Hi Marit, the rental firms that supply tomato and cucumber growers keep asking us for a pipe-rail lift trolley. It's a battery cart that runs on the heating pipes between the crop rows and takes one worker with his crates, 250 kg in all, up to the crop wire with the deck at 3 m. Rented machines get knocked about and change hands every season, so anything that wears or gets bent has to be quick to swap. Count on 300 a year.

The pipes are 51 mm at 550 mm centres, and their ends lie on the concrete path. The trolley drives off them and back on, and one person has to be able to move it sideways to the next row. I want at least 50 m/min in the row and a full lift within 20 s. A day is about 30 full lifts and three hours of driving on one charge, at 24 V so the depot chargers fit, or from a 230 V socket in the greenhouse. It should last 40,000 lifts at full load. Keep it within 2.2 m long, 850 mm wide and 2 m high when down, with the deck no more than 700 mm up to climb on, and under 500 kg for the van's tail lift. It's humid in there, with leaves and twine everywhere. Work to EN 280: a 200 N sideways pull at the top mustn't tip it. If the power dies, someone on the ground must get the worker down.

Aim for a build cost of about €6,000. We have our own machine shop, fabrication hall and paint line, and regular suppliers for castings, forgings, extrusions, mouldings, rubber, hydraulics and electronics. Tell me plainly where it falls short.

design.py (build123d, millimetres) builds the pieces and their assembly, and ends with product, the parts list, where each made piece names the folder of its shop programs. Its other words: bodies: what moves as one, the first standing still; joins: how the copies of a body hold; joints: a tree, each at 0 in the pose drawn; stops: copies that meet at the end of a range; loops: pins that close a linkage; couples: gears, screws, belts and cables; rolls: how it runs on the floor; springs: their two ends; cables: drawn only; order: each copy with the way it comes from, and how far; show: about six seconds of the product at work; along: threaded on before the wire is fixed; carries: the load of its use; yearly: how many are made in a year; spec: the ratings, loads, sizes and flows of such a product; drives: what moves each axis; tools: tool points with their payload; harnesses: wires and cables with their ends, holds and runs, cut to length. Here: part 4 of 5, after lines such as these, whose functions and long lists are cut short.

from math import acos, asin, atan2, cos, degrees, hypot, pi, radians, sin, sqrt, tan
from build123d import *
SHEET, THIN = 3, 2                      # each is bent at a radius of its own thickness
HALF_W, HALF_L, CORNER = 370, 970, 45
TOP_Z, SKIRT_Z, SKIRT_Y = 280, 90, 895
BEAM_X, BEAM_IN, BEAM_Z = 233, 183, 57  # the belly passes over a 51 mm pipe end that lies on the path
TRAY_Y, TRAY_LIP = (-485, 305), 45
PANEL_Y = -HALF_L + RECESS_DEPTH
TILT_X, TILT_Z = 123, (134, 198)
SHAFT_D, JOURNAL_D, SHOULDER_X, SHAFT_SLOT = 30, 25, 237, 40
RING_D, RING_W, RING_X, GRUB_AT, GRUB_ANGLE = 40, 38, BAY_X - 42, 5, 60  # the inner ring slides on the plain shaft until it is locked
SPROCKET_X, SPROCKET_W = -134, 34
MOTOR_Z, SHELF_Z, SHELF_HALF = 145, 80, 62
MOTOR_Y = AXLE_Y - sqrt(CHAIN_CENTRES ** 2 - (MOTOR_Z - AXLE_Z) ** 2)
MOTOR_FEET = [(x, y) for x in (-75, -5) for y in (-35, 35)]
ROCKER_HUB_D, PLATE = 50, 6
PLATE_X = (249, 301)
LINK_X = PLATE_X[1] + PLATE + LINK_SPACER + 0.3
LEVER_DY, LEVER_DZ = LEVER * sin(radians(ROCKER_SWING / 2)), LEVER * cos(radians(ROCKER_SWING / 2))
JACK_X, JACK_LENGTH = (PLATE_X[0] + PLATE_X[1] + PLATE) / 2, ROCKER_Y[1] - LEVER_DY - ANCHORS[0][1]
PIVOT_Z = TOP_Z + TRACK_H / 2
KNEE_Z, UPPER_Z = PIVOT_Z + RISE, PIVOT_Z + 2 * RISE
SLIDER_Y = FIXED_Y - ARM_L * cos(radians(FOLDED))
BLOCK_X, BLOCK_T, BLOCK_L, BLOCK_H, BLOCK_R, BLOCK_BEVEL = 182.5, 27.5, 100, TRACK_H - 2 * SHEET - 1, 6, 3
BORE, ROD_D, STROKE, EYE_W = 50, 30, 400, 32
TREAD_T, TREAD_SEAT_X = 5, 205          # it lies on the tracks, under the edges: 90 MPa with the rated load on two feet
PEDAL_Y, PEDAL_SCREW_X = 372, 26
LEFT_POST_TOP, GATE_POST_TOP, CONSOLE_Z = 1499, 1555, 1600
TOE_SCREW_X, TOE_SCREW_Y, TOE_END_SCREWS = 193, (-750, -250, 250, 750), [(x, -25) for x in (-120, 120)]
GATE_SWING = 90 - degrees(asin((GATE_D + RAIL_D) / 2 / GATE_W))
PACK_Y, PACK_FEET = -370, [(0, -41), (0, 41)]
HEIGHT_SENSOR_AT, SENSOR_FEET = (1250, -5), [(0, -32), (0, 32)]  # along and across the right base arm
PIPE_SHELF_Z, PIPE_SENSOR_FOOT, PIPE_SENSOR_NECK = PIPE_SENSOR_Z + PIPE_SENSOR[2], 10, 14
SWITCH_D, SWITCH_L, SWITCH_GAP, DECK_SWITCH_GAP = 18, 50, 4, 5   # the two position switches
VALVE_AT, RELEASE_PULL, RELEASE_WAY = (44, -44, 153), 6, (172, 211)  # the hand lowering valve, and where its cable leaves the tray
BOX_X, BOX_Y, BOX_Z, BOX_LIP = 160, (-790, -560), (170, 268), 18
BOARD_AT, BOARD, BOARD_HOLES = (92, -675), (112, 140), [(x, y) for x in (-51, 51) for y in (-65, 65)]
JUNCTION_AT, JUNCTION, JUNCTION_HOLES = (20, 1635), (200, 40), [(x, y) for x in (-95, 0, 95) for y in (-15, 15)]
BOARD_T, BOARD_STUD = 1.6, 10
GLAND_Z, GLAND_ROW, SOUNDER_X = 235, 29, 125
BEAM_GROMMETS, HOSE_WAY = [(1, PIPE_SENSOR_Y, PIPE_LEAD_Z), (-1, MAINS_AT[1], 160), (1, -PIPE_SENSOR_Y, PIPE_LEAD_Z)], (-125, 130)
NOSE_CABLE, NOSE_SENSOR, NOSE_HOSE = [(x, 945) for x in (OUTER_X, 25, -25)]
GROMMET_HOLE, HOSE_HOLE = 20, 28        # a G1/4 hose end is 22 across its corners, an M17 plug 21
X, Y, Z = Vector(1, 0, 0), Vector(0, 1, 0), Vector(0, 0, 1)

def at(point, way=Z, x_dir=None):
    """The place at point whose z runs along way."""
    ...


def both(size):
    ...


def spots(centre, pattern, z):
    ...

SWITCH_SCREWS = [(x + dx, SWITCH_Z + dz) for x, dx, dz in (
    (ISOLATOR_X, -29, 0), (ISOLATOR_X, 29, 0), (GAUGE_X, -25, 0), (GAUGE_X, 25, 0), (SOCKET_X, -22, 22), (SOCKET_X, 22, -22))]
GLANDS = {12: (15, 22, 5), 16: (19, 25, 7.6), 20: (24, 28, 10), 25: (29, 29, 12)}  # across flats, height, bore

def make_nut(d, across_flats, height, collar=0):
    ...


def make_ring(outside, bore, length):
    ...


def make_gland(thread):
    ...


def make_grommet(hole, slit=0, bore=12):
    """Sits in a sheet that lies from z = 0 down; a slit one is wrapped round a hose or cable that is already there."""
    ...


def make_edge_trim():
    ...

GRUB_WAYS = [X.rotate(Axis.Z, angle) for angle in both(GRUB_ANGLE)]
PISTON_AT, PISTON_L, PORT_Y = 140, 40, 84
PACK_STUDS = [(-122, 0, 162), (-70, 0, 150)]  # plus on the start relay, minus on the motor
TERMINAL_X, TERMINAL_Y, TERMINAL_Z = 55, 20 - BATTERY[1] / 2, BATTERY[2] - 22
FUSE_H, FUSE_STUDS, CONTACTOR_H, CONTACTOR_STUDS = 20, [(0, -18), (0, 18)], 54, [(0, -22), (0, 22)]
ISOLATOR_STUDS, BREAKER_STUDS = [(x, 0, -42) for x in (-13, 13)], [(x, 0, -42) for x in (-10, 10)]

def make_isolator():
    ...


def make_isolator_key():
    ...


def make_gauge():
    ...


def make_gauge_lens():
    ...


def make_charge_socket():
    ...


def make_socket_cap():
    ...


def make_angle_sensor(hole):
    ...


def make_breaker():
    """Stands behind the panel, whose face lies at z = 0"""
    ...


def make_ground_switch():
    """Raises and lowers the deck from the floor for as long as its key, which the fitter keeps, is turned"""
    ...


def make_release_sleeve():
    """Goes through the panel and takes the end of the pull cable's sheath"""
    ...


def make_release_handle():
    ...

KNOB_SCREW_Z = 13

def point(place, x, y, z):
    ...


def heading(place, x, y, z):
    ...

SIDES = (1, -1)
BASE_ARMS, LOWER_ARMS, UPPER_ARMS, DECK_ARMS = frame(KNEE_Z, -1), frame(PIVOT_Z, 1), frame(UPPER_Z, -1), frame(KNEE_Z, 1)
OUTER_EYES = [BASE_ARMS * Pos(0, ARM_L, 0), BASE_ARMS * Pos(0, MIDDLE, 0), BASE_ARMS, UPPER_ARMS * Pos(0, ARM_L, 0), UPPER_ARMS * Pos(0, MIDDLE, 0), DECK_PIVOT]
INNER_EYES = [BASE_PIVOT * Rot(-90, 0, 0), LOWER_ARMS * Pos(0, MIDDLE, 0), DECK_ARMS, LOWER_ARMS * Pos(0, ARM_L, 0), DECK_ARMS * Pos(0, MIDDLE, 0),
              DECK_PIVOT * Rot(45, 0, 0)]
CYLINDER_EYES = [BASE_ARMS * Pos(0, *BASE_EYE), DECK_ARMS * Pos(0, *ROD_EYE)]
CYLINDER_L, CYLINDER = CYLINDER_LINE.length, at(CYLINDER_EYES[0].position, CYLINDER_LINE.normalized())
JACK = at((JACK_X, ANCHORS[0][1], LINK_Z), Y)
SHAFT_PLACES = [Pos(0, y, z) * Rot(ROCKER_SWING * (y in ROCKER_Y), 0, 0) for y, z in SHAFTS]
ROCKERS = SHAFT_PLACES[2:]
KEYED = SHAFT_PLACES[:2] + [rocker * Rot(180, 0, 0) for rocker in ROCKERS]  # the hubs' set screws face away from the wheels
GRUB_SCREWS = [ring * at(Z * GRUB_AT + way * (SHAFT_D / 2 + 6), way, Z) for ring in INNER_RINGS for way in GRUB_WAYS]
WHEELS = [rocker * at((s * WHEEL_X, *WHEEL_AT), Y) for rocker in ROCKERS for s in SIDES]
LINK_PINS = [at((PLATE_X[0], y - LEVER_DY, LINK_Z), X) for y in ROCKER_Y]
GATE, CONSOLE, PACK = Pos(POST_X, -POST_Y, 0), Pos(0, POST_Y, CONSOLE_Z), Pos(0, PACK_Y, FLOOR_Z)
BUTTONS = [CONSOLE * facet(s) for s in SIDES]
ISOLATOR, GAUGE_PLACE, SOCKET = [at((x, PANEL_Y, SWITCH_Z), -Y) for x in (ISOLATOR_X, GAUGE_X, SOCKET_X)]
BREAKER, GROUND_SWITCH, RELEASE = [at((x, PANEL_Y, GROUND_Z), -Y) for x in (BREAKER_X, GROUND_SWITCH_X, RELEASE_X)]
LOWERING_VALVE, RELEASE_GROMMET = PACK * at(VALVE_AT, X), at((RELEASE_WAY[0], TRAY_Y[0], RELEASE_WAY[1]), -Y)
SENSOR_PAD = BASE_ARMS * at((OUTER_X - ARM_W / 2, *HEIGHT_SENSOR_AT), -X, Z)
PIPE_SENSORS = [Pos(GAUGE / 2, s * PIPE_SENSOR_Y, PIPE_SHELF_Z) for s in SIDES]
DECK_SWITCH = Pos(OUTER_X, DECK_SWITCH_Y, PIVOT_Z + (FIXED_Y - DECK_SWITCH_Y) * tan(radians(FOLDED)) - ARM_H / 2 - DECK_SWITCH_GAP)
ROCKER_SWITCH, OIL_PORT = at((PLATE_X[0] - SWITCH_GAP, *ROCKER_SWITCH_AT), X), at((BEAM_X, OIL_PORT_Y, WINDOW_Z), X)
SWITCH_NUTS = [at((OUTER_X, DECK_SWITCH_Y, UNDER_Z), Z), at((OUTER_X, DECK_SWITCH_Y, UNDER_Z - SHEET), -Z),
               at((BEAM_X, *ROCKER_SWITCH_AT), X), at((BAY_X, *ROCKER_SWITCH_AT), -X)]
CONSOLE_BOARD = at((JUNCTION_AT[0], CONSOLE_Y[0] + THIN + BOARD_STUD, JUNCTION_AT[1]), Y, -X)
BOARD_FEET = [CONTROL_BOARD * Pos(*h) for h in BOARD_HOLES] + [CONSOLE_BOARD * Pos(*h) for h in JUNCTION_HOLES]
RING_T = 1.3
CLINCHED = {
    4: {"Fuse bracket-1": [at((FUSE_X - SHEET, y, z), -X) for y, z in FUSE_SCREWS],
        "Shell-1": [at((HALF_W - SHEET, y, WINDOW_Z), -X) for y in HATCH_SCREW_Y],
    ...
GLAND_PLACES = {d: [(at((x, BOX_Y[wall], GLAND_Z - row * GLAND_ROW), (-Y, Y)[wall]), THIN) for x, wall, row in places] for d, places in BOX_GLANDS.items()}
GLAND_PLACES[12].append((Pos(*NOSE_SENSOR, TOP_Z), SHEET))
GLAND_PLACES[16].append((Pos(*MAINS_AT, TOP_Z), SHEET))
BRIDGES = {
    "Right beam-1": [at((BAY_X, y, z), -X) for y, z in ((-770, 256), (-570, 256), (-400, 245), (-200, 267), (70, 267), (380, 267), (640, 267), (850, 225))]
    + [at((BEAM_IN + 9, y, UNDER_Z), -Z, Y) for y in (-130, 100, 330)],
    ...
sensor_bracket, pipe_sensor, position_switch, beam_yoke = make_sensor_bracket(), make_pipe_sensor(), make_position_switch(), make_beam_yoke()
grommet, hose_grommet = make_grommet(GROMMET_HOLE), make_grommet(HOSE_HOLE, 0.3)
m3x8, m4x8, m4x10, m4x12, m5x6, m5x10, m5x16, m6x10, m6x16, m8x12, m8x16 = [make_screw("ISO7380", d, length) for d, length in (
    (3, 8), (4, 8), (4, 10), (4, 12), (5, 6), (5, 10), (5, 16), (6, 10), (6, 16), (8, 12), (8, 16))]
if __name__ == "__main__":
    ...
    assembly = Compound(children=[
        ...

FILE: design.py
        *[Pos(*spot) * make_ring(4.2, 3, THIN + BOARD_STUD) for spot in spots(BOARD_AT, BOARD_HOLES, BOX_Z[0])],  # Standoff
        *[CONSOLE_BOARD * Pos(*hole, -BOARD_STUD) * make_ring(6, 3, BOARD_STUD) for hole in JUNCTION_HOLES],  # Board stud
        *[place * Pos(0, 0, BOARD_T) * m3x8 for place in BOARD_FEET],  # Board screw
        *[place * make_gland(12) for place, _ in GLAND_PLACES[12]],  # Gland M12
        *[place * make_gland(16) for place, _ in GLAND_PLACES[16]],  # Gland M16
        *[place * make_gland(20) for place, _ in GLAND_PLACES[20]],  # Gland M20
        *[place * make_gland(25) for place, _ in GLAND_PLACES[25]],  # Gland M25
        *[place * at((0, 0, -wall), -Z) * make_nut(12, 17, 4) for place, wall in GLAND_PLACES[12]],  # Gland nut M12
        *[place * at((0, 0, -wall), -Z) * make_nut(16, 22, 4) for place, wall in GLAND_PLACES[16]],  # Gland nut M16
        *[place * at((0, 0, -wall), -Z) * make_nut(20, 24, 4) for place, wall in GLAND_PLACES[20]],  # Gland nut M20
        *[place * at((0, 0, -wall), -Z) * make_nut(25, 30, 4) for place, wall in GLAND_PLACES[25]],  # Gland nut M25
        *[at((s * BEAM_X, y, z), s * X) * grommet for s, y, z in BEAM_GROMMETS],  # Grommet
        RELEASE_GROMMET * grommet,  # Grommet-4
        at((BEAM_X, *HOSE_WAY), X) * hose_grommet,  # Hose grommet-1
        Pos(*NOSE_HOSE, TOP_Z) * hose_grommet,  # Hose grommet-2
        Pos(*NOSE_CABLE, TOP_Z) * make_grommet(HOSE_HOLE, 0.3, 9),  # Cable grommet-1
        Pos(0, TRAY_Y[0], GLAND_Z) * make_edge_trim(),  # Edge trim-1
        ISOLATOR * make_isolator(),  # Isolator-1
        ISOLATOR * make_isolator_key(),  # Isolator key-1
        GAUGE_PLACE * make_gauge(),  # Battery gauge-1
        GAUGE_PLACE * make_gauge_lens(),  # Gauge lens-1
        SOCKET * make_charge_socket(),  # Charge socket-1
        SOCKET * make_socket_cap(),  # Socket cap-1
        *[at((x, PANEL_Y - 4, z), -Y) * m4x10 for x, z in SWITCH_SCREWS],  # Switch screw
        BREAKER * make_breaker(),  # Control breaker-1
        *[BREAKER * at(stud, -Z) * Pos(0, 0, RING_T) * make_nut(5, 8, 4.7) for stud in BREAKER_STUDS],  # Breaker nut
        GROUND_SWITCH * make_ground_switch(),  # Ground switch-1
        RELEASE * make_release_sleeve(),  # Release sleeve-1
        RELEASE * make_release_handle(),  # Release handle-1
        *[place * make_nut(12, 18, 6) for place in (BREAKER, GROUND_SWITCH, RELEASE * at((0, 0, -THIN), -Z))],  # Neck nut
        at((TILT_X, SHEET + THIN - HALF_L, sum(TILT_Z) / 2), Y) * make_angle_sensor(4),  # Tilt sensor-1
        *[at((TILT_X, -HALF_L, z), -Y) * m4x12 for z in TILT_Z],  # Tilt screw
        SENSOR_PAD * Pos(0, 0, PLATE) * make_angle_sensor(4.5),  # Height sensor-1
        *[SENSOR_PAD * Pos(*spot) * m4x12 for spot in spots((0, 0), SENSOR_FEET, PLATE + 8)],  # Sensor screw
        *[place * pipe_sensor for place in PIPE_SENSORS],  # Pipe sensor
        *[place * at((*foot, -PIPE_SENSOR_FOOT), -Z) * m5x16 for place in PIPE_SENSORS for foot in SENSOR_FEET],  # Pipe sensor screw
        DECK_SWITCH * position_switch,  # Deck switch-1
        ROCKER_SWITCH * position_switch,  # Rocker switch-1
        *[place * make_nut(SWITCH_D, 24, 4) for place in SWITCH_NUTS],  # Sensor nut
    ])


# ================================================================ product

def copies(piece, *numbers):
    """Names of copies; each of numbers is a number or a range."""
    return [f"{piece}-{k}" for n in numbers for k in ([n] if isinstance(n, int) else n)]


def upto(last, first=1, step=1):
    return range(first, last + 1, step)


def made(material, finish, *names):
    return {name: {"folder": name.lower().replace(" ", "_"), "material": material, "finish": finish} for name in names}


def standard(size, *names, finish="zinc steel"):
    return {name: {"bought": size, "finish": finish} for name in names}


def unit(what, finish, material, grams, *threads, **more):
    return {"bought": what, "finish": finish, "material": material, "grams": grams, **({"threads": list(threads)} if threads else {}), **more}


def thread(d, start, way, length, pitch=None, male=False):
    pitch = pitch or {3: 0.5, 4: 0.7, 5: 0.8, 6: 1, 8: 1.25}[d]
    return {"male": male, "d": d, "pitch": pitch, "from": start, "to": Vector(start) + way * length}


def joined(how, first, second):
    """Joins pair by pair; a single name goes with each of the others."""
    first, second = ([names] if isinstance(names, str) else names for names in (first, second))
    count = max(len(first), len(second))
    return [[first[k * len(first) // count], second[k * len(second) // count], how] for k in range(count)]


def put(names, way=None, travel=60, **more):
    return {"put": [names] if isinstance(names, str) else names, **({"from": way, "travel": travel} if way else {}), **more}


def from_both_sides(piece, numbers, travel=60):
    """Odd numbers come from the right, even ones from the left."""
    return [put(copies(piece, [k for k in numbers if k % 2 == odd]), way, travel) for odd, way in ((1, X), (0, -X))]


def group(name, *steps):
    return {"group": name, "steps": list(steps)}


def hinge(name, on, moves, centre, axis=X, **more):
    return {"name": name, "type": "hinge", "on": on, "moves": moves, "at": centre, "axis": axis, **more}


def slide(name, on, moves, start, axis, travel):
    return {"name": name, "type": "slide", "on": on, "moves": moves, "at": start, "axis": axis, "range": [0, travel]}


CHARCOAL, ORANGE, GREY = "#2c2f35 paint", "#e0661a paint", "#8b9097 paint"
S235, S355, ALLOY, ALUMINIUM, ZINC, BLACK = "mild steel S235", "structural steel S355", "alloy steel 42CrMo4", "aluminium 5052-H32", "zinc steel", "black plastic"
BEARING = "two-bolt flange ball bearing unit, 30 mm bore, lip seals, 11.2 kN static"
GEARMOTOR = "geared DC motor 24 V 370 W, 15:1, 200 rpm, with spring-applied brake"
LIFT_CYLINDER = "hydraulic cylinder 50/30 x 400, single-acting, 200 bar, with hose-burst valve and PTFE-lined bronze bushes in both eyes"
TRANSFER_CYLINDER = "hydraulic cylinder 40/22 x 62, single-acting, 200 bar"
POWER_PACK = ("hydraulic power pack 24 V 1200 W, 1.1 cm3 gear pump, 180 bar relief, three seat valves, "
              "spring-closed hand lowering valve for a pull cable, lowering throttle, vented 2 L tank")
PULL_CABLE = "emergency lowering pull cable, 600 long, with T-handle and M12 panel sleeve"
WHEEL = "polyurethane wheel 100 x 40 with ball bearings and axle sleeve, 300 kg"
LIFT_BUTTON = "twin push button 22 mm, raise and lower, IP66, with leads"
ISOLATOR_UNIT, GAUGE_UNIT, SOCKET_UNIT = "emergency-off battery isolator switch 48 V 125 A", "LED battery gauge 24 V", "charging socket 24 V 20 A with cap"

PIECES = {
    **made(S235, CHARCOAL, "Shell", "Rear plate", "Front plate", "Right beam", "Left beam", "Tray", "Motor shelf", "Cross bar", "Cover ledge",
           "Wing rib", "Anchor lug", "Thrust gusset", "Cover rest", "Bearing pad", "Tie bridge", "Switch panel", "Recess shelf",
           "Chain case", "Case back", "Chain pan", "Cross tube", "End beam", "Tongue", "Cross rail",
           "Fuse bracket", "Sensor bracket", "Switch tab", "Track cap", "Prop eye"),
    **made(S355, CHARCOAL, "Pivot beam", "Pivot stub", "Pivot hanger", "End tube", "Gate post", "Capped post", "Console post",
           "Right track", "Left track", "Right deck track", "Left deck track"),
    **made(ALUMINIUM, CHARCOAL, "Rear cover", "Battery cover", "Drive cover", "Fuse hatch"),
    **made(ALUMINIUM, "aluminium", "Toe board", "Gate toe board", "Console toe board", "Right deck edge", "Left deck edge", "Electrical box", "Box rear wall", "Box front wall", "Box lid"),
    **made(S355, ORANGE, "Base arm", "Sliding arm", "Deck arm", "Foot plate", "Cylinder beam", "Beam plate", "Beam yoke", "Torque tube", "Base lug", "Rod lug",
           "Outer boss", "Inner boss", "Pin collar", "Knee tube", "Slider axle", "Gate", "Gate spigot", "Gate bracket", "Stop arm", "Hoop"),
    **made(S235, ORANGE, "Knee plate", "Sensor pad", "Console", "Console top", "Console floor", "Console frame", "Console spigot", "Console cover"),
    **made(S355, GREY, "Side rail", "Rail plug"),
    **made(S355, ZINC, "Rocker hub", "Rocker plate", "Fork cheek", "Rocker link", "Stop peg", "Prop bar"),
    **made(S235, ZINC, "Spacer", "End washer", "Battery strap"),
    **made(ALLOY, ZINC, "Shaft", "Idle axle", "Drive axle", "Link pin", "Anchor pin"),
    **made(ALLOY, "chrome", "Pivot pin", "Cylinder pin"),
    **made("PA6", "white plastic", "Roller"),
    **made("acetal (POM)", BLACK, "Slide block", "Gate bush"),
    **made("FR4", "green", "Control board", "Console board"),
    **standard("ISO7380 M3x8", "Board screw"),
    **standard("ISO7380 M4x8", "Hatch screw", "Case screw", "Pan screw", "Gate screw", "Toe screw"),
    **standard("ISO7380 M4x10", "Pedal screw", "Fuse screw", "Unit screw", "Switch screw", "Console screw", "Lid screw"),
    **standard("ISO7380 M4x12", "Sill screw", "Tilt screw", "Sensor screw"),
    **standard("ISO7380 M5x6", "Spigot screw"),
    **standard("ISO7380 M5x10", "Cover screw", "Charger screw"),
    **standard("ISO7380 M5x16", "Pipe sensor screw"),
    **standard("ISO7380 M6x10", "Strap screw", "Box screw"),
    **standard("ISO7380 M6x16", "Panel screw", "Cap screw"),
    **standard("ISO7380 M8x12", "Ledge screw", finish="blackened steel"),
    **standard("ISO7380 M8x16", "Frame screw", "Pack screw"),
    **standard("ISO4762 M8x16", "End screw", "Motor screw"),
    **standard("ISO4762 M8x25", "Rail screw"),
    **standard("ISO4762 M10x30", "Bearing screw"),
    **standard("ISO4017 M8x16", "Peg screw"),
    **standard("ISO4017 M12x80", "Wheel bolt"),
    **standard("ISO4026 M4x10", "Knob screw"),
    **standard("ISO4026 M6x6", "Grub screw"),

    **standard("ISO4026 M6x8", "Set screw", "Hub screw"),
    **standard("ISO4032 M5", "Breaker nut"),
    **standard("ISO4032 M6", "Fuse nut"),
    **standard("ISO4032 M8", "Terminal nut"),
    **standard("ISO7040 M6", "Panel nut", "Earth nut"),
    **standard("ISO7040 M12", "Wheel nut"),
    **standard("ISO4035 M10x0.75", "Potentiometer nut"),
    **standard("ISO4035 M12x1", "Neck nut"),
    **standard("DIN6799 12", "Clip"),
    **standard("ISO7089 M8", "Motor washer"),
    **standard("ISO7089 M10", "Bearing washer"),
    **standard("TAPPING 4.2x13", "Tread screw"),
    **standard("STANDOFF M3x12", "Standoff"),
    **standard("STUD M6x16", "Earth stud"),
    **{f"Clinch nut M{d}": {"bought": f"CLINCH M{d}", "finish": ZINC} for d in CLINCHED},
    "Key": unit("parallel key DIN 6885 A 8 x 7 x 56", "steel", "steel C45", 24),
    "Sprocket key": unit("parallel key DIN 6885 A 8 x 7 x 32", "steel", "steel C45", 13),
    # 8.5 when free; drawn closed
    **dict.fromkeys(("Spring pin", "Prop head"), unit("spring pin ISO 8752 8 x 40", "steel", "stainless spring steel 301", 9)),
    "Prop clip": unit("spring wire R clip 2.5 mm for a 20 mm pin", ZINC, "spring steel", 4, flexible=True),
    "Link spacer": unit("nylon spacer 16 x 30 x 7", "white plastic", "PA6", 4),
    "Bush": unit("flanged PTFE-lined bronze bush ISO 3547 25 x 28 x 21.5", "bronze", "phosphor bronze", 28),
    "Buffer": unit("polyurethane buffer 30 x 43, 95 Shore A, with M8 stud", "black rubber", "TPU", 40, thread(8, (0, 0, 0), -Z, 10, male=True)),
    "Bearing housing": unit(BEARING, "#3a4a5c paint", "cast iron", 740),
    "Bearing inner ring": unit(BEARING, "steel", "bearing steel 100Cr6", 170, *[thread(6, Z * GRUB_AT + way * SHAFT_D / 2, way, 5) for way in GRUB_WAYS]),
    "Gearmotor": unit(GEARMOTOR, "#47505a paint", "aluminium A380", 8600, *[thread(8, s, Z, 15) for s in spots((0, 0), MOTOR_FEET, 0)]),
    "Gearmotor shaft": unit(GEARMOTOR, "steel", "steel C45", 270),
    "Motor sprocket": unit("sprocket 08B-1, 15 hardened teeth, bore 25 with keyway", "blackened steel", "steel C45", 330, thread(6, (15.8, 0, SPROCKET_W - 10), X, 6.7)),
    "Axle sprocket": unit("sprocket 08B-1, 19 hardened teeth, bore 30 with keyway", "blackened steel", "steel C45", 520, thread(6, (18.3, 0, SPROCKET_W - 10), X, 8.7)),
    "Chain": unit("roller chain ISO 606 08B-1, 42 links", "blackened steel", "steel C45", 370),
    "Transfer wheel": unit(WHEEL, "#b5482a plastic", "TPU", 480),
    "Wheel sleeve": unit(WHEEL, ZINC, S235, 70),
    "Return spring": unit("tension spring 4 x 28, 34 coils, free length 165, 5.5 N/mm, 60 N initial tension", ZINC, "spring steel", 260),
    "Gate spring": unit("torsion spring 2 x 12.2, 30 coils, axial legs, wound up 180 degrees", "steel", "stainless spring steel 301", 24),
    "Lift barrel": unit(LIFT_CYLINDER, "black paint", S355, 7200),
    "Lift rod": unit(LIFT_CYLINDER, "chrome", "steel C45", 4600),
    "Piston seal": unit(LIFT_CYLINDER, "black rubber", "rubber NBR", 7),
    "Eye bush": unit(LIFT_CYLINDER, "bronze", "phosphor bronze", 33),
    "Transfer barrel": unit(TRANSFER_CYLINDER, "black paint", S355, 1600),
    "Transfer rod": unit(TRANSFER_CYLINDER, "chrome", "steel C45", 850),
    "Power pack": unit(POWER_PACK, "#6a6d75 paint", "aluminium 6061-T6", 8600, *[thread(8, s, Z, 16) for s in spots((0, 0), PACK_FEET, 0)],
                       *[thread(8, s, Z, 14, male=True) for s in PACK_STUDS]),
    "Oil tank": unit(POWER_PACK, "white plastic", "HDPE", 2900),
    "Lowering spool": unit(POWER_PACK, "steel", "steel C45", 4),
    "Oil port": unit("bulkhead hydraulic test coupling M16 x 2 with check valve and cap, 400 bar", ZINC, S235, 70, thread(16, (0, 0, 0), -Z, 14, 2, True)),
    "Port nut": unit("bulkhead locknut M16 x 2", ZINC, S235, 10, thread(16, (0, 0, 0), Z, 6, 2)),
    "Release sleeve": unit(PULL_CABLE, ZINC, S235, 25, thread(12, (0, 0, 0), -Z, 14, 1, True)),
    "Release handle": unit(PULL_CABLE, "#a81e1e plastic", "PA6", 15),
    "Battery": unit("AGM lead-acid battery 12 V 110 Ah, 394 x 175 x 190, M8 studs", "#c9cbcc plastic", "PP", 29500,
                    *[thread(8, (x, TERMINAL_Y, TERMINAL_Z), Z, 16, male=True) for x in both(TERMINAL_X)]),
    "Battery pad": unit("self-adhesive EPDM foam strip 30 x 6, 150 long", "black rubber", "foam", 4),
    "Charger": unit("battery charger 230 V to 24 V 15 A, IP65, with 4 A mains fuse, 20 A output fuse, loop-through "
                    "and a 10 A interlock contact that opens while either input is live", "aluminium", "aluminium A380", 1700),
    **{name: unit(f"bolt-down fuse 58 V {amps} A in holder", BLACK, "PBT-GF30 V0", 60, *[thread(6, (*s, FUSE_H), Z, 14, male=True) for s in FUSE_STUDS])
       for name, amps in (("Main fuse", 70), ("Drive fuse", 30), ("Charge fuse", 30))},
    "Contactor": unit("DC contactor 100 A, coil 24 V 7 W", BLACK, "PBT-GF30 V0", 400, *[thread(8, (*s, CONTACTOR_H), Z, 16, male=True) for s in CONTACTOR_STUDS]),
    "Motor controller": unit("PM motor controller 24 V, motor current limited to 50 A for 10 s and then 20 A, brake output, 76 A screw terminals",
                             "#23406e plastic", "PC-ABS V0", 320),
    "Control breaker": unit("push-to-reset circuit breaker 5 A 32 V, M12 neck, M5 studs", BLACK, "PBT-GF30 V0", 35,
                            thread(12, (0, 0, 0), Z, 9, 1, True), *[thread(5, s, -Z, 10, male=True) for s in BREAKER_STUDS]),
    "Ground switch": unit("key switch (on)-off-(on), key free at off, IP67, M12 neck, with lead", BLACK, "PA6", 30, thread(12, (0, 0, 0), Z, 10, 1, True)),
    "Isolator": unit(ISOLATOR_UNIT, BLACK, "PA6-GF30 V0", 170, *[thread(8, s, -Z, 15, male=True) for s in ISOLATOR_STUDS]),
    "Isolator key": unit(ISOLATOR_UNIT, "#a81e1e plastic", "PA6", 10),
    "Battery gauge": unit(GAUGE_UNIT, BLACK, "ABS", 40),
    "Gauge lens": unit(GAUGE_UNIT, "#f03040 plastic", "PC", 1),
    "Charge socket": unit(SOCKET_UNIT, BLACK, "PA6", 60),
    "Socket cap": unit(SOCKET_UNIT, "#77777a plastic", "PA6", 12),
    "Tilt sensor": unit("tilt switch 24 V, PNP, on within 1 degree, IP67", BLACK, "PBT-GF30", 80, *[thread(4, (*foot, 0), Z, 8) for foot in SENSOR_FEET]),
    "Height sensor": unit("inclination sensor 0 to 90 degrees, supply 9 to 32 V, output 0.5 to 4.5 V, IP67", BLACK, "PBT-GF30", 80),
    "Pipe sensor": unit("inductive proximity switch 80 x 80 x 40, 24 V, flush, 50 mm range, PNP, normally closed, IP67, M12 socket", BLACK, "PBT-GF30", 400),
    **dict.fromkeys(("Deck switch", "Rocker switch"), unit("inductive proximity switch M18 24 V, 8 mm range, PNP, normally open, IP67, with lead",
                                                           "chrome", "brass C360", 50, thread(SWITCH_D, (0, 0, 0), -Z, SWITCH_L, 1, True))),
    "Sensor nut": unit("sensor locknut M18 x 1", "chrome", "brass C360", 8, thread(SWITCH_D, (0, 0, 0), Z, 4, 1)),
    "Foot switch": unit("flat foot switch 24 V, IP67, with lead", "stainless steel", "stainless steel 304", 160, *[thread(4, (x, 0, 0), Z, 7) for x in both(PEDAL_SCREW_X)]),
    **{name: unit(what, finish, "PA6", 40, thread(22, (0, 0, 0), -Z, 34, 1, True)) for name, what, finish in (
        ("Stop button", "emergency stop button 22 mm, normally closed, 24 V 6 A, IP66, with leads", "#c0281e plastic"),
        ("Direction switch", "selector switch 22 mm, three positions, IP66, with leads", BLACK),
        ("Wheel switch", "selector switch 22 mm, two positions, spring return, IP66, with leads", BLACK),
        ("Sounder", "panel buzzer 22 mm, 24 V 20 mA, pulsing, 95 dB, IP66, with leads", BLACK),
        ("Lift button", LIFT_BUTTON, BLACK))},
    "Button cap": unit(LIFT_BUTTON, "#c8c8c8 plastic", "PA6", 1),
    "Button ring": unit("knurled fixing ring M22 x 1", BLACK, "PA6", 2, thread(22, (0, 0, 0), Z, 6, 1)),
    "Potentiometer": unit("Hall-effect potentiometer 5 V, 6 mm shaft, IP66, with leads", BLACK, "PBT-GF30", 25, thread(10, (0, 0, 0), Z, 8, 0.75, True)),
    "Speed knob": unit("knob 28 x 27 with brass insert, for a 6 mm shaft", "#1c2a40 plastic", "ABS", 14, thread(4, (0, 3, KNOB_SCREW_Z), Y, 10.5)),
    "Board stud": unit("weld stud ISO 13918 IT 6 x 10, tapped M3", "steel", S235, 2, thread(3, (0, 0, 0), Z, BOARD_STUD)),
    **{f"Gland M{d}": unit(f"cable gland M{d} x 1.5, IP68", BLACK, "PA6", d // 2, thread(d, (0, 0, 0), -Z, 8, 1.5, True)) for d in GLANDS},
    **{f"Gland nut M{d}": unit(f"gland locknut M{d} x 1.5", BLACK, "PA6", 1, thread(d, (0, 0, 0), Z, 4, 1.5)) for d in GLANDS},
    "Grommet": unit("rubber grommet 12 x 20 x 3", "black rubber", "rubber NBR", 3),
    "Hose grommet": unit("slit rubber grommet 12 x 28 x 3", "black rubber", "rubber NBR", 7),
    "Cable grommet": unit("slit rubber grommet 9 x 28 x 3", "black rubber", "rubber NBR", 7),
    "Console gasket": unit("self-adhesive closed-cell EPDM foam sealing tape 12 x 3, 1000 long", "black rubber", "foam", 5),
    "Lid gasket": unit("self-adhesive closed-cell EPDM foam sealing tape 12 x 3, 1140 long", "black rubber", "foam", 6),
    "Edge trim": unit("rubber grommet strip for 3 mm sheet", "black rubber", "rubber EPDM", 16),
    "Saddle": unit("saddle washer 28 for 32 mm tube, M8", "#8a8d92 plastic", "PA6-GF30", 3),
    "Gate shoe": unit("ribbed saddle plug for 25 x 2 tube", "#e0661a plastic", "PA6", 8),
    "Post cap": unit("rubber plug for 32 x 3 tube", "black rubber", "rubber EPDM", 8),
    "Arm plug": unit("rubber plug for 70 x 40 x 5 tube", "black rubber", "rubber EPDM", 15),
    "Post grommet": unit("slit cable grommet plug for 32 x 2 tube", "black rubber", "rubber EPDM", 6),
    "Tread plate": unit("five-bar aluminium tread plate EN 1386, 5 mm, cut, pierced and tapped to order, 1865 x 410", "#cfcac2 aluminium", ALUMINIUM, 10700,
                        *[thread(4, (x, y, 0), Z, TREAD_T) for x in both(TOE_SCREW_X) for y in TOE_SCREW_Y]),
}

BRIDGES_ON = {}
for carrier, places in BRIDGES.items():
    first = sum(map(len, BRIDGES_ON.values())) + 1
    BRIDGES_ON[carrier] = copies("Tie bridge", range(first, first + len(places)))
NUTS_IN = {}
for d, hosts in CLINCHED.items():
    for k, host in enumerate((host for host, places in hosts.items() for _ in places), 1):
        NUTS_IN.setdefault(host, []).append(f"Clinch nut M{d}-{k}")
SHAFT_COPIES = ["Idle axle-1", "Drive axle-1", "Shaft-1", "Shaft-2"]
BEAMS, DECK_TRACKS = ["Right beam-1", "Left beam-1"], ["Right deck track-1", "Left deck track-1"]
DECK_EDGES, CONSOLE_PLATES = ["Right deck edge-1", "Left deck edge-1"], ["Console top-1", "Console floor-1", "Console frame-1"]
POSTS = [["Gate post-1", "Capped post-1"], ["Console post-1", "Console post-2"]]
FRONT_RAIL_ENDS = (7, 8, 5, 6)          # in the order of the rails


def on_shaft(k):
    return [SHAFT_COPIES[k], *copies("Grub screw", upto(4 * k + 4, 4 * k + 1)),
            *[c for piece in ("Bearing inner ring", "Key", "End washer", "End screw") for c in copies(piece, 2 * k + 1, 2 * k + 2)]]


def on_rocker(k):
    two, four = upto(2 * k + 2, 2 * k + 1), upto(4 * k + 4, 4 * k + 1)
    return (on_shaft(k + 2) + [c for piece in ("Rocker hub", "Hub screw", "Wheel sleeve", "Wheel bolt", "Wheel nut") for c in copies(piece, two)]
            + copies("Rocker plate", four) + copies("Fork cheek", four) + copies("Link pin", k + 1) + copies("Link spacer", k + 1)
            + copies("Anchor pin", k + 4) + copies("Clip", k + 4, k + 6))


def bushed(numbers):
    return copies("Outer boss", numbers) + copies("Bush", numbers, [k + 12 for k in numbers])


def pinned(*numbers):
    return copies("Pivot pin", *numbers) + copies("Spring pin", *numbers)


BODIES = {
    "chassis": ["Shell-1"],
    "rear axle": on_shaft(0) + copies("Roller", 1, 2) + copies("Spacer", 1, 2),
    "drive axle": on_shaft(1) + copies("Roller", 3, 4) + copies("Spacer", 3, 4) + ["Axle sprocket-1", "Sprocket key-2", "Set screw-2"],
    "motor shaft": ["Gearmotor shaft-1", "Motor sprocket-1", "Sprocket key-1", "Set screw-1"],
    "rear rocker": on_rocker(0),
    "front rocker": on_rocker(1),
    "rocker link": ["Rocker link-1"],
    "transfer barrel": ["Transfer barrel-1"],
    "transfer rod": ["Transfer rod-1"],
    **{f"wheel {k}": [f"Transfer wheel-{k}"] for k in upto(4)},
    "base arms": [*copies("Base arm", 1, 2), *bushed(upto(6)), "Knee plate-1", "Cylinder beam-1", *copies("Base lug", 1, 2), "Cylinder pin-1",
                  "Pin collar-1", "Spring pin-13", *copies("Buffer", 1, 2), *copies("Beam plate", 1, 2), *BRIDGES_ON["Base arm-1"], *BRIDGES_ON["Base arm-2"],
                  *copies("Beam yoke", 1, 2), "Sensor pad-1", "Height sensor-1", *copies("Sensor screw", 1, 2)],
    "lower arms": [*copies("Sliding arm", 1, 2), *copies("Inner boss", 3, 4), "Knee tube-2", "Slider axle-1", "Foot plate-1", *pinned(3, 4, 7, 8)],
    "upper arms": [*copies("Sliding arm", 3, 4), *bushed(upto(10, 7)), "Slider axle-2"],
    "deck arms": [*copies("Deck arm", 1, 2), *copies("Inner boss", 5, 6), *copies("Knee tube", 1, 3), *pinned(5, 6, upto(12, 9)), "Torque tube-1",
                  *copies("Rod lug", 1, 2), "Cylinder pin-2", "Pin collar-2", "Spring pin-14", *copies("Buffer", upto(6, 3)), *BRIDGES_ON["Deck arm-2"]],
    **{f"block {k}": [f"Slide block-{k}"] for k in upto(4)},
    "lift barrel": ["Lift barrel-1", "Eye bush-1"],
    "lift rod": ["Lift rod-1", "Piston seal-1", "Eye bush-2"],
    "release handle": ["Release handle-1"],
    "lowering spool": ["Lowering spool-1"],
    "platform": [*DECK_TRACKS, *POSTS[0], *POSTS[1], *bushed((11, 12)), *BRIDGES_ON["Cross tube-3"], *BRIDGES_ON["End tube-2"],
                 *copies("Board stud", upto(6)), *copies("Board screw", upto(10, 5)), *copies("Arm plug", 3, 4),
                 *NUTS_IN["Console frame-1"], *DECK_EDGES, *CONSOLE_PLATES,
                 *[c for piece, count in {
                     "Toe board": 2, "Gate toe board": 1, "Console toe board": 1, "Toe screw": 12,
                     "Cross tube": 3, "Tread plate": 1, "Tread screw": 6, "Sill screw": 4, "Foot switch": 1, "Pedal screw": 2, "End beam": 2, "End tube": 2,
                     "Tongue": 4, "Frame screw": 8, "Pivot hanger": 2, "Cross rail": 1, "Side rail": 4, "Rail plug": 8, "Saddle": 8, "Rail screw": 8,
                     "Post cap": 1, "Post grommet": 1, "Gate bush": 1, "Gate spring": 1, "Gate screw": 1, "Console": 1, "Console gasket": 1,
                     "Console spigot": 2, "Spigot screw": 2, "Hoop": 1, "Console cover": 1, "Console screw": 8, "Stop button": 1, "Direction switch": 1,
                     "Wheel switch": 1, "Lift button": 2, "Button cap": 4, "Button ring": 5, "Potentiometer": 1, "Potentiometer nut": 1,
                     "Speed knob": 1, "Knob screw": 1, "Console board": 1}.items() for c in copies(piece, upto(count))]],
    "gate": ["Gate-1", "Gate spigot-1", "Gate shoe-1", "Gate bracket-1", "Stop arm-1", "Stop peg-1", "Peg screw-1"],
}

# Welds are MAG fillets, stitched on long seams; console and electrical box are TIG-welded tight; the board studs are stud-welded.
JOINS = [
    *[join for piece in ("Tray-1", "Motor shelf-1", "Pivot beam-1", "Cross bar-1", "Cross bar-2", "Rear plate-1", "Front plate-1") for join in joined("weld", piece, BEAMS)],
    *joined("weld", ["Cross bar-3", "Fuse bracket-1"], "Tray-1"),
    *joined("weld", "Right beam-1", [*copies("Sensor bracket", 1, 2), "Switch tab-1"]),
    *joined("weld", "Right track-1", copies("Prop eye", 1, 2)),
    *joined("press", "Prop head-1", "Prop bar-1"),
    *joined("clamp", "Prop clip-1", "Prop bar-1"),
    *joined("rests", "Prop bar-1", copies("Prop eye", 1, 2)),
    *joined("weld", BEAMS, copies("Wing rib", upto(8))),
    *joined("weld", BEAMS, copies("Bearing pad", upto(8))),
    *joined("weld", BEAMS, ["Right track-1", "Left track-1"]),
    *joined("weld", copies("Wing rib", 3, 5, 7), copies("Anchor lug", upto(6))),
    *joined("weld", "Shell-1", ["Rear plate-1", "Front plate-1", "Pivot beam-1", *copies("Wing rib", upto(8)), *copies("Cover ledge", 1, 2), *copies("Pivot stub", 1, 2)]),
    *joined("weld", copies("Pivot stub", 1, 2) + copies("Sliding arm", 1, 2) + copies("Deck arm", 1, 2), copies("Inner boss", upto(6))),
    *[join for carrier, names in BRIDGES_ON.items() for join in joined("weld", carrier, names)],
    *joined("weld", "Switch panel-1", copies("Recess shelf", 1, 2)),
    *joined("weld", copies("Rocker hub", upto(4)), copies("Rocker plate", upto(8))),
    *[join for k in upto(8) for join in joined("weld", f"Rocker plate-{k}", copies("Fork cheek", k, k + 1 if k % 2 else k - 1))],
    *joined("weld", copies("Base arm", 1, 2) * 3 + copies("Sliding arm", 3, 4) * 2 + copies("Pivot hanger", 1, 2), copies("Outer boss", upto(12))),
    *joined("weld", "Knee plate-1", copies("Base arm", 1, 2)),
    *[join for piece in ("Knee tube-2", "Slider axle-1", "Foot plate-1") for join in joined("weld", piece, copies("Sliding arm", 1, 2))],
    *[join for piece in ("Knee tube-1", "Knee tube-3", "Torque tube-1") for join in joined("weld", piece, copies("Deck arm", 1, 2))],
    *joined("weld", "Slider axle-2", copies("Sliding arm", 3, 4)),
    *joined("weld", "Cylinder beam-1", copies("Base lug", 1, 2) + copies("Beam plate", 1, 2) + copies("Beam yoke", 1, 2)),
    *joined("weld", copies("Base arm", 1, 2) * 2, copies("Beam plate", 1, 2) + copies("Beam yoke", 1, 2)),
    *joined("weld", "Base arm-1", "Sensor pad-1"),
    *joined("weld", "Torque tube-1", copies("Rod lug", 1, 2)),
    *joined("weld", ["Base lug-2", "Rod lug-2"], copies("Pin collar", 1, 2)),
    *joined("press", copies("Bush", upto(24)), copies("Outer boss", upto(12)) * 2),
    *joined("press", copies("Spring pin", upto(14)), copies("Pivot pin", upto(12)) + copies("Cylinder pin", 1, 2)),
    *[join for piece in copies("Cross tube", upto(3)) for join in joined("weld", piece, DECK_TRACKS)],
    *[join for piece in ("End beam", "End tube") for join in joined("weld", copies(piece, 1, 2), POSTS[0] + POSTS[1])],
    *joined("weld", copies("End beam", 1, 2), copies("End tube", 1, 2)),
    *joined("weld", copies("Tongue", upto(4)), POSTS[0] + POSTS[1]),
    *joined("weld", copies("End tube", 1, 2), copies("Tongue", upto(4))),
    *joined("weld", "Cross rail-1", POSTS[1]),
    *joined("weld", "End tube-2", copies("Pivot hanger", 1, 2)),
    *joined("weld", copies("Side rail", upto(4)) * 2, copies("Rail plug", upto(4), FRONT_RAIL_ENDS)),
    *joined("weld", "Gate-1", ["Gate spigot-1", "Gate bracket-1", "Stop arm-1"]),
    *joined("weld", "Gate bracket-1", "Stop arm-1"),
    *joined("weld", "Console-1", [*CONSOLE_PLATES, *copies("Board stud", upto(6))]),
    *joined("weld", "Console top-1", ["Console frame-1", "Hoop-1"]),
    *joined("weld", "Console floor-1", ["Console frame-1", *copies("Console spigot", 1, 2)]),
    *joined("weld", "Electrical box-1", ["Box rear wall-1", "Box front wall-1"]),
    *joined("glue", ["Console gasket-1", "Lid gasket-1"], ["Console cover-1", "Box lid-1"]),
    *joined("glue", copies("Battery pad", upto(4)), [*copies("Battery strap", 1, 2), "Tray-1", "Tray-1"]),
    *[join for piece in ("Wing rib-2", "Wing rib-3", "Shell-1") for join in joined("weld", piece, copies("Thrust gusset", 1, 2))],
    *joined("weld", BEAMS, copies("Cover rest", upto(6))),
    *joined("weld", "Chain case-1", "Case back-1"),
    *[join for host, names in NUTS_IN.items() for join in joined("press", names, host)],
    *joined("press", copies("Standoff", upto(4)), "Electrical box-1"),
    *joined("press", "Earth stud-1", "Tray-1"),
    *joined("press", ["Post cap-1", "Post grommet-1", "Gate shoe-1"], ["Capped post-1", "Console post-2", "Gate-1"]),
    *joined("press", copies("Arm plug", upto(4)), copies("Pivot stub", 1, 2) + copies("Pivot hanger", 1, 2)),
]

# The cylinder's stroke opens the arms from 3.9 to 53.9 degrees and takes the deck from 600 to 3040.
JOINTS = [
    hinge("travel", "chassis", "motor shaft", (SPROCKET_X, MOTOR_Y, MOTOR_Z), -X),
    hinge("drive axle", "chassis", "drive axle", SHAFT_PLACES[1].position, -X),
    hinge("rear axle", "chassis", "rear axle", SHAFT_PLACES[0].position, -X),
    hinge("base pivot", "chassis", "base arms", OUTER_EYES[0].position, -X),
    hinge("lower centre", "base arms", "lower arms", OUTER_EYES[1].position),
    hinge("rear knee", "base arms", "deck arms", OUTER_EYES[2].position),
    hinge("upper centre", "deck arms", "upper arms", OUTER_EYES[4].position, -X),
    hinge("deck pivot", "deck arms", "platform", OUTER_EYES[5].position, -X),
    *[hinge(f"block {k}", arms, f"block {k}", (s * BLOCK_X, SLIDER_Y, z)) for k, arms, s, z in (
        (1, "lower arms", 1, PIVOT_Z), (2, "lower arms", -1, PIVOT_Z), (3, "upper arms", 1, UPPER_Z), (4, "upper arms", -1, UPPER_Z))],
    hinge("cylinder foot", "base arms", "lift barrel", CYLINDER.position),
    slide("lift", "lift barrel", "lift rod", point(CYLINDER, 0, 0, PISTON_AT), heading(CYLINDER, 0, 0, 1), STROKE),
    hinge("rear rocker", "chassis", "rear rocker", ROCKERS[0].position, -X),
    hinge("front rocker", "chassis", "front rocker", ROCKERS[1].position, -X),
    hinge("link", "front rocker", "rocker link", point(LINK_PINS[1], 0, 0, LINK_X - PLATE_X[0])),
    hinge("transfer foot", "chassis", "transfer barrel", JACK.position),
    slide("transfer", "transfer barrel", "transfer rod", point(JACK, 0, 0, 70), Y, 2 * LEVER_DY),
    *[hinge(f"wheel {k}", ("rear rocker", "front rocker")[k > 2], f"wheel {k}", place.position, heading(place, 0, 0, 1)) for k, place in enumerate(WHEELS, 1)],
    hinge("gate", "platform", "gate", point(GATE, 0, 0, GATE_POST_TOP), -Z, range=[0, GATE_SWING]),
    slide("release", "chassis", "release handle", RELEASE.position, -Y, RELEASE_PULL),
    slide("lowering valve", "chassis", "lowering spool", point(LOWERING_VALVE, 0, 0, 3), X, RELEASE_PULL),
]
LOOPS = [
    {"between": ["lower arms", "upper arms"], "at": OUTER_EYES[3].position, "axis": X},
    {"between": ["lift rod", "deck arms"], "at": CYLINDER_EYES[1].position, "axis": X},
    # each block bears in its track at both of its ends
    *[{"between": [on, f"block {k}"], "type": "slot", "along": Y, "axis": X, "at": (s * (BLOCK_X + BLOCK_T / 2), SLIDER_Y + dy, z)}
      for k, on, s, z in ((1, "chassis", 1, PIVOT_Z), (2, "chassis", -1, PIVOT_Z), (3, "platform", 1, UPPER_Z), (4, "platform", -1, UPPER_Z)) for dy in both(30)],
    {"between": ["transfer rod", "front rocker"], "at": point(JACK, 0, 0, JACK_LENGTH), "axis": X},
    {"between": ["rocker link", "rear rocker"], "at": point(LINK_PINS[0], 0, 0, LINK_X - PLATE_X[0]), "axis": X},
]


# ---------------------------------------------------------------- order of assembly

def bridges_on(carrier):
    return [put(name, heading(place, 0, 0, 1), 20) for name, place in zip(BRIDGES_ON[carrier], BRIDGES[carrier])]


def bushes_in(numbers):
    return [put(copies("Bush", numbers), X, 25), put(copies("Bush", [k + 12 for k in numbers]), -X, 25)]


def pins_in(*axes):
    """The two pins of each of these pivot axes, and the spring pins that lock them."""
    steps = []
    for k in axes:
        up, pair = heading(INNER_EYES[k], 0, 0, 1), (2 * k + 1, 2 * k + 2)
        steps += [*from_both_sides("Pivot pin", pair, 160), put(copies("Spring pin", pair), path=[up * (-160 if k == 5 else 45)])]
    return steps


def fork(k):
    side, axis = X * (1 if k % 2 else -1), heading(WHEELS[k - 1], 0, 0, 1)
    return group(f"fork {k}", put(f"Rocker hub-{k}"), put(f"Rocker plate-{2 * k - 1}", -side), put(f"Rocker plate-{2 * k}", side),
                 put(copies("Fork cheek", 2 * k - 1, 2 * k), -Z), put([f"Transfer wheel-{k}", f"Wheel sleeve-{k}"], axis.cross(X), 80),
                 put(f"Wheel bolt-{k}", axis, 90), put(f"Wheel nut-{k}", -axis, 30))


def shaft_set(k, hubs, *first):
    """A shaft with its bearings still loose on it, and its rollers or forks."""
    ends, key_side = (2 * k + 1, 2 * k + 2), heading(KEYED[k], 0, 1, 0)
    spacers, hub_screws = (from_both_sides("Spacer", ends, 100), []) if k < 2 else ([], [put(copies("Hub screw", 2 * k - 3, 2 * k - 2), key_side, 20)])
    return group(f"shaft set {k + 1}", put(SHAFT_COPIES[k]), *first,
                 *[put([f"Bearing housing-{n}", f"Bearing inner ring-{n}"], s * X, 130) for n, s in zip(ends, SIDES)],
                 *spacers, put(copies("Key", ends), key_side, 20), put(hubs[0], X, 80), put(hubs[1], -X, 80),
                 *from_both_sides("End washer", ends), *from_both_sides("End screw", ends), *hub_screws)


def glands_in(in_box):
    return [step for d, places in GLAND_PLACES.items() for k, (place, wall) in enumerate(places, 1) if (wall == THIN) == in_box
            for step in (put(f"Gland M{d}-{k}", heading(place, 0, 0, 1), 15), put(f"Gland nut M{d}-{k}", heading(place, 0, 0, -1), 15))]


def end_frame(k):
    out = Y * (-1, 1)[k]
    return [put(f"End tube-{k + 1}"), put(POSTS[k][0], out.cross(-Z)), put(POSTS[k][1], out.cross(Z)), put(f"End beam-{k + 1}", out),
            put(copies("Tongue", 2 * k + 1, 2 * k + 2), -out)]


# Each weldment is welded, reamed and coated before its bushes, plugs and units go in; its steps stand in one group with theirs
ORDER = [
    # the chassis weldment
    put("Tray-1"), put([*NUTS_IN["Tray-1"], "Earth stud-1"], -Z, 240), put(["Cross bar-3", "Fuse bracket-1"], Z, 250), put(NUTS_IN["Fuse bracket-1"], -X),
    *bridges_on("Fuse bracket-1"), put("Right beam-1", X), put("Left beam-1", -X), put(NUTS_IN["Right beam-1"] + NUTS_IN["Left beam-1"], -Z, 240),
    put(copies("Sensor bracket", 1, 2), X), put(NUTS_IN["Sensor bracket-1"] + NUTS_IN["Sensor bracket-2"], Z), put("Switch tab-1", path=[X * -40, Z * 60]),
    put(["Pivot beam-1", "Motor shelf-1", *copies("Cross bar", 1, 2)], -Z, 240), put(NUTS_IN["Motor shelf-1"], -Z), *bridges_on("Pivot beam-1"),
    *[put(copies("Cover rest", rests), path=[X * -40 * s, Z * 60]) for rests, s in zip((upto(3), upto(6, 4)), SIDES)],
    put(copies("Bearing pad", upto(4)) + copies("Wing rib", upto(4)), X), put(copies("Bearing pad", upto(8, 5)) + copies("Wing rib", upto(8, 5)), -X),
    put(copies("Anchor lug", upto(6)), Y), put(copies("Thrust gusset", 1, 2), Z, 90), *bridges_on("Right beam-1"), *bridges_on("Left beam-1"),
    put("Rear plate-1", -Y, 100), put("Front plate-1", Y, 100), put("Shell-1", Z, 220), put(copies("Cover ledge", 1, 2), -Z, 240), put(NUTS_IN["Shell-1"], -X, 20),
    put(["Right track-1", "Left track-1", *copies("Pivot stub", 1, 2)], Z), put("Inner boss-1", -X), put("Inner boss-2", X),
    put(copies("Prop eye", 1, 2), X), put(copies("Arm plug", 1, 2), Z),
    # running gear and transfer wheels, with the chassis upside down
    *[fork(k) for k in upto(4)],
    shaft_set(0, copies("Roller", 1, 2)),
    shaft_set(1, copies("Roller", 3, 4), put("Sprocket key-2", Y), put("Axle sprocket-1", -X, 230), put("Set screw-2", Y)),
    shaft_set(2, ["@fork 1", "@fork 2"]), shaft_set(3, ["@fork 3", "@fork 4"]),
    group("transfer gear", put("@shaft set 4"), put(["Transfer barrel-1", "Transfer rod-1"], Z), put("Link pin-2", -X, 80), put("Link spacer-2", X),
          put("Rocker link-1", X), put("Clip-7", -Y, 25), put("@shaft set 3", -Z, 150), put("Link spacer-1", Z), put("Link pin-1", -X, 80), put("Clip-6", -Y, 25),
          put(copies("Return spring", 1, 2), Z), put(copies("Anchor pin", 4, 5), X, 80), put(copies("Clip", 4, 5), -Y, 25)),
    put("@transfer gear", -Z, 240), put("Anchor pin-1", path=[(-160, 0, 0), (0, 0, 200)]),
    put(copies("Anchor pin", 2, 3), path=[(160, 0, 0), (0, 0, 200)]), put(copies("Clip", 1, 2, 3), -Y, 19),
    put("@shaft set 1", -Z, 180), put("@shaft set 2", -Z, 180),
    *[put(copies(piece, side), way, 35) for piece in ("Bearing washer", "Bearing screw") for side, way in ((upto(8), -X), (upto(16, 9), X))],
    # the shafts are centred and locked only now, so that the frame's width puts no thrust on the bearings
    *[put(f"Grub screw-{k}", heading(place, 0, 0, 1), 15) for k, place in enumerate(GRUB_SCREWS, 1)],
    group("gearmotor", put(["Gearmotor-1", "Gearmotor shaft-1"]), put("Sprocket key-1", Y), put("Motor sprocket-1", -X), put("Set screw-1", Y)),
    put("@gearmotor", Z, 320), put(copies("Motor washer", upto(4)), -Z), put(copies("Motor screw", upto(4)), -Z),
    put("Chain-1", in_place="wound"),  # closed by its connecting link
    group("chain case", put("Chain case-1"), put(NUTS_IN["Chain case-1"], X), put("Case back-1", X)),
    put("@chain case", path=[Z * 82, Y * -14, Z * 180]), put(copies("Case screw", 1, 2), Z, 260),
    put("Chain pan-1", -Z), put(copies("Pan screw", 1, 2), -X, 20),
    # electrics and hydraulics in the chassis
    group("switch panel", put("Switch panel-1"), put(NUTS_IN["Switch panel-1"], Y), put(copies("Recess shelf", 1, 2), -Y, 70), *bridges_on("Switch panel-1"), put(["Isolator-1", "Isolator key-1"], -Y, 130),
          put(["Battery gauge-1", "Gauge lens-1"], -Y, 110), put(["Charge socket-1", "Socket cap-1"], -Y, 110), put(copies("Switch screw", upto(6)), -Y, 80),
          put(["Control breaker-1", "Ground switch-1"], Y), put(copies("Neck nut", 1, 2), -Y, 80),
          put(["Release sleeve-1", "Release handle-1"], -Y, 110), put(["Neck nut-3", *copies("Breaker nut", 1, 2)], Y)),
    put("@switch panel", -Z, 220), put(copies("Panel screw", upto(4)), -Y), put(copies("Panel nut", upto(4)), Y, 20),
    put("Tilt sensor-1", Y, 20), put(copies("Tilt screw", 1, 2), -Y),
    *from_both_sides("Grommet", (1, 2, 3), 20), put("Grommet-4", -Y, 20), put("Hose grommet-1", X, 20), put("Hose grommet-2", Z), put("Edge trim-1", Y, 20), *glands_in(False),
    put(copies("Pipe sensor", 1, 2), -Z, 100), put(copies("Pipe sensor screw", upto(4)), -Z, 100), put("Oil port-1", X, 180), put("Port nut-1", path=[X * -70, Z * 200]),
    put("Sensor nut-1", Z), put("Sensor nut-3", path=[Y * 137, Z * -200]), put("Rocker switch-1", path=[X * -90, Z * 120]), put("Sensor nut-4", path=[X * -70, Z * 120]),
    group("electrical box", put("Electrical box-1"), put("Box rear wall-1", -Y), put("Box front wall-1", Y),
          put(NUTS_IN["Electrical box-1"] + copies("Standoff", upto(4)), -Z, 110), *glands_in(True), put("Sounder-1", -Y), put("Button ring-6", Y, 40)),
    put("@electrical box", Z, 220), put(copies("Box screw", upto(4)), Z, 30),
    put(["Contactor-1", "Drive fuse-1", "Motor controller-1", "Control board-1"], Z, 220), put(copies("Unit screw", upto(6)) + copies("Board screw", upto(4)), Z),
    put(["Power pack-1", "Oil tank-1", "Lowering spool-1"], Z, 320), put(copies("Pack screw", 1, 2), -Z),
    put("Charger-1", Z, 320), put(copies("Charger screw", upto(4)), Z),
    put(["Main fuse-1", "Charge fuse-1"], X, 200), put(copies("Fuse screw", upto(4)), X, 200), put(copies("Battery pad", 3, 4), -Y),
    put("Battery-1", path=[(-50, 0, 0), (0, 0, 320)]), put("Battery-2", path=[(50, 0, 0), (0, 0, 320)]),
    *[group(f"strap {k}", put(f"Battery strap-{k}"), put(f"Battery pad-{k}", -Z)) for k in (1, 2)],
    put("@strap 1", path=[(-60, 0, 0), (0, 0, 320)]), put("@strap 2", path=[(22, 0, 0), (0, 0, 6), (38, 0, 0), (0, 0, 320)]),
    put(copies("Strap screw", 1, 2), Z),
    *[put(f"Terminal nut-{k}", path=[Z * 16, X * -40 * s, Z * 200]) for k, s in zip((1, 4), SIDES)],
    put(copies("Terminal nut", 2, 3, upto(8, 5)) + copies("Fuse nut", 5, 6) + ["Earth nut-1"], Z, 320), put(copies("Fuse nut", upto(4)), X, 200),
    put(copies("Terminal nut", 9, 10), path=[Y * 16, Z * 220]),
    group("lid", put("Box lid-1"), put("Lid gasket-1", -Z)), put("@lid", Z, 120), put(copies("Lid screw", upto(4)), Z),
    put("Fuse hatch-1", X), put(copies("Hatch screw", 1, 2), X),
    put(["Rear cover-1", "Battery cover-1", "Drive cover-1"], Z, 120), put(copies("Cover screw", upto(8)) + copies("Ledge screw", 1, 2), Z),
    # the scissors
    group("base arms", put("Cylinder beam-1"), *from_both_sides("Base lug", (1, 2), 170), put("Pin collar-1", -X), *from_both_sides("Beam yoke", (1, 2)),
          *from_both_sides("Beam plate", (1, 2)), put(copies("Base arm", 1, 2), Z), put("Knee plate-1", -Y), put("Sensor pad-1", -X),
          *from_both_sides("Outer boss", upto(6)), *bridges_on("Base arm-1"), *bridges_on("Base arm-2"), *bushes_in(upto(6)),
          put(copies("Buffer", 1, 2), heading(BASE_ARMS, 0, 0, 1)), put("Height sensor-1", -X), put(copies("Sensor screw", 1, 2), -X)),
    group("lower arms", put("Sliding arm-1"), put(["Slider axle-1", "Knee tube-2"], -X, 140), put("Sliding arm-2", -X, 140), *from_both_sides("Inner boss", (3, 4), 80),
          put("Foot plate-1", -Y)),
    group("deck arms", put("Torque tube-1"), *from_both_sides("Rod lug", (1, 2), 80), put("Pin collar-2", -X), *from_both_sides("Deck arm", (1, 2)),
          put(copies("Knee tube", 1, 3), X, 280), *from_both_sides("Inner boss", (5, 6), 80), *bridges_on("Deck arm-2"), put(copies("Buffer", upto(6, 3)), heading(DECK_ARMS, 0, 0, -1))),
    group("upper arms", put("Slider axle-2"), *from_both_sides("Sliding arm", (3, 4), 90), *from_both_sides("Outer boss", upto(10, 7)), *bushes_in(upto(10, 7))),
    group("scissors", put("@base arms"), put("@lower arms", heading(LOWER_ARMS, 0, -1, 0), 1850), *pins_in(1), put("@deck arms", Z, 200), *pins_in(2),
          put(["Lift barrel-1", "Lift rod-1", "Piston seal-1", *copies("Eye bush", 1, 2)], path=[(0, -90, 0), (0, 0, 450)]),
          put(copies("Cylinder pin", 1, 2), X, 85), put("Spring pin-13", heading(BASE_ARMS, 0, 1, 0)), put("Spring pin-14", heading(DECK_ARMS, 0, 1, 0)),
          put("@upper arms", Z, 200), *pins_in(3, 4), *from_both_sides("Slide block", upto(4))),
    put("@scissors", path=[(0, -175, 0), (0, 0, 250)]), *pins_in(0), put("Cable grommet-1", Z), put("Deck switch-1", -Z, 320), put("Sensor nut-2", -Z, 280),
    put(copies("Track cap", 1, 2), -Y, 80), *[put(f"Cap screw-{k}", path=[Z * 20, X * -50 * s, Y * -150]) for k, s in enumerate(SIDES, 1)],
    group("prop", put("Prop bar-1"), put("Prop head-1", Z)), put("@prop", -Y, 460), put("Prop clip-1", Z, 40),

    # the platform
    group("front frame", *end_frame(1), put("Cross rail-1", Z, 600), put(copies("Pivot hanger", 1, 2), -Y), put("Outer boss-11", -X), put("Outer boss-12", X),
          *bridges_on("End tube-2"), *bushes_in((11, 12)), put(copies("Arm plug", 3, 4), -Y),
          put("Console toe board-1", Y), put(copies("Toe screw", 11, 12), Y)),
    group("platform", put(DECK_TRACKS[0]), put(copies("Cross tube", upto(3)), -X), put(DECK_TRACKS[1], -X), *bridges_on("Cross tube-3"),
          put("@front frame", Y, 130), put("Tread plate-1", Z), put(DECK_EDGES[0], X), put(DECK_EDGES[1], -X),
          put(copies("Toe board", 1, 2), Z), put(copies("Toe screw", upto(8)), Z),
          put(copies("Frame screw", 5, 6), X), put(copies("Frame screw", 7, 8), -X), put(copies("Tread screw", upto(6)) + copies("Sill screw", 3, 4), Z),
          put("Foot switch-1", Z), put(copies("Pedal screw", 1, 2), -Z)),
    # it slides onto the blocks with its nose 14 up, so that the cross tubes pass over the deck arms
    put("@platform", turn={"at": (0, SLIDER_Y, UPPER_Z), "axis": X, "angle": 0.48}, path=[Y.rotate(Axis.X, 0.48) * 195, Z * 200]), *pins_in(5),
    *[group(f"rail {k}", put(f"Side rail-{k}"), put(f"Rail plug-{k}", -Y), put(f"Rail plug-{n}", Y)) for k, n in enumerate(FRONT_RAIL_ENDS, 1)],
    put(copies("Saddle", upto(8, 5)), -Y), *[put(f"@rail {k}", -Y) for k in upto(4)], put(copies("Rail screw", upto(8, 5)), Y),
    group("gate", put("Gate-1"), put("Gate spigot-1", -Z), put("Gate bracket-1", Z), put("Stop arm-1", Y),
          put("Gate shoe-1", X, 25), put("Stop peg-1", -Z), put("Peg screw-1", Z)),
    group("rear frame", *end_frame(0), put("Gate toe board-1", -Y), put(copies("Toe screw", 9, 10), -Y), put(["Post cap-1", "Gate bush-1"], Z, 80), put("Gate spring-1", Z, 80), put("@gate", Z, 600), put("Gate screw-1", -X)),
    put("@rear frame", -Y, 160), put(copies("Frame screw", 1, 2), X), put(copies("Frame screw", 3, 4), -X),
    *[put(copies("Saddle", pair), path=[Z * -40, Y * 20, X * 200 * s]) for pair, s in (((1, 2), 1), ((3, 4), -1))],
    put(copies("Rail screw", upto(4)), -Y), put(copies("Sill screw", 1, 2), Z),
    # the console
    group("console", put("Console-1"), put("Console frame-1", Y), put(NUTS_IN["Console frame-1"], -Y, 20), put("Console top-1", Z), put("Console floor-1", -Z),
          put(copies("Console spigot", 1, 2), -Z), put("Hoop-1", Z),
          put(copies("Board stud", upto(6)), Y, 100), put("Console board-1", path=[Y * 10, Z * 15, Y * 90]), put(copies("Board screw", upto(10, 5)), Y, 100),
          put("Stop button-1", -Y), put("Button ring-1", path=[Y * 36, Z * -15, Y * 60]),
          put(["Direction switch-1", "Wheel switch-1"], Z, 38), put(copies("Button ring", 2, 3), -Z, 36),
          *[put([f"Lift button-{k}", *copies("Button cap", 2 * k - 1, 2 * k)], heading(place, 0, 0, 1)) for k, place in enumerate(BUTTONS, 1)],
          *[put(f"Button ring-{k}", path=[heading(place, 0, 0, -33), X * -30 * s, Y * 70]) for k, s, place in zip((4, 5), SIDES, BUTTONS)],
          put("Potentiometer-1", path=[Z * -42, Y * 70]), put("Potentiometer nut-1", Z, 25), put("Speed knob-1", Z, 25), put("Knob screw-1", Y)),
    put("@console", Z, 80), put(copies("Spigot screw", 1, 2), Y), put("Post grommet-1", -Z),
    group("cover", put("Console cover-1"), put("Console gasket-1", -Y)), put("@cover", Y), put(copies("Console screw", upto(8)), Y),
]
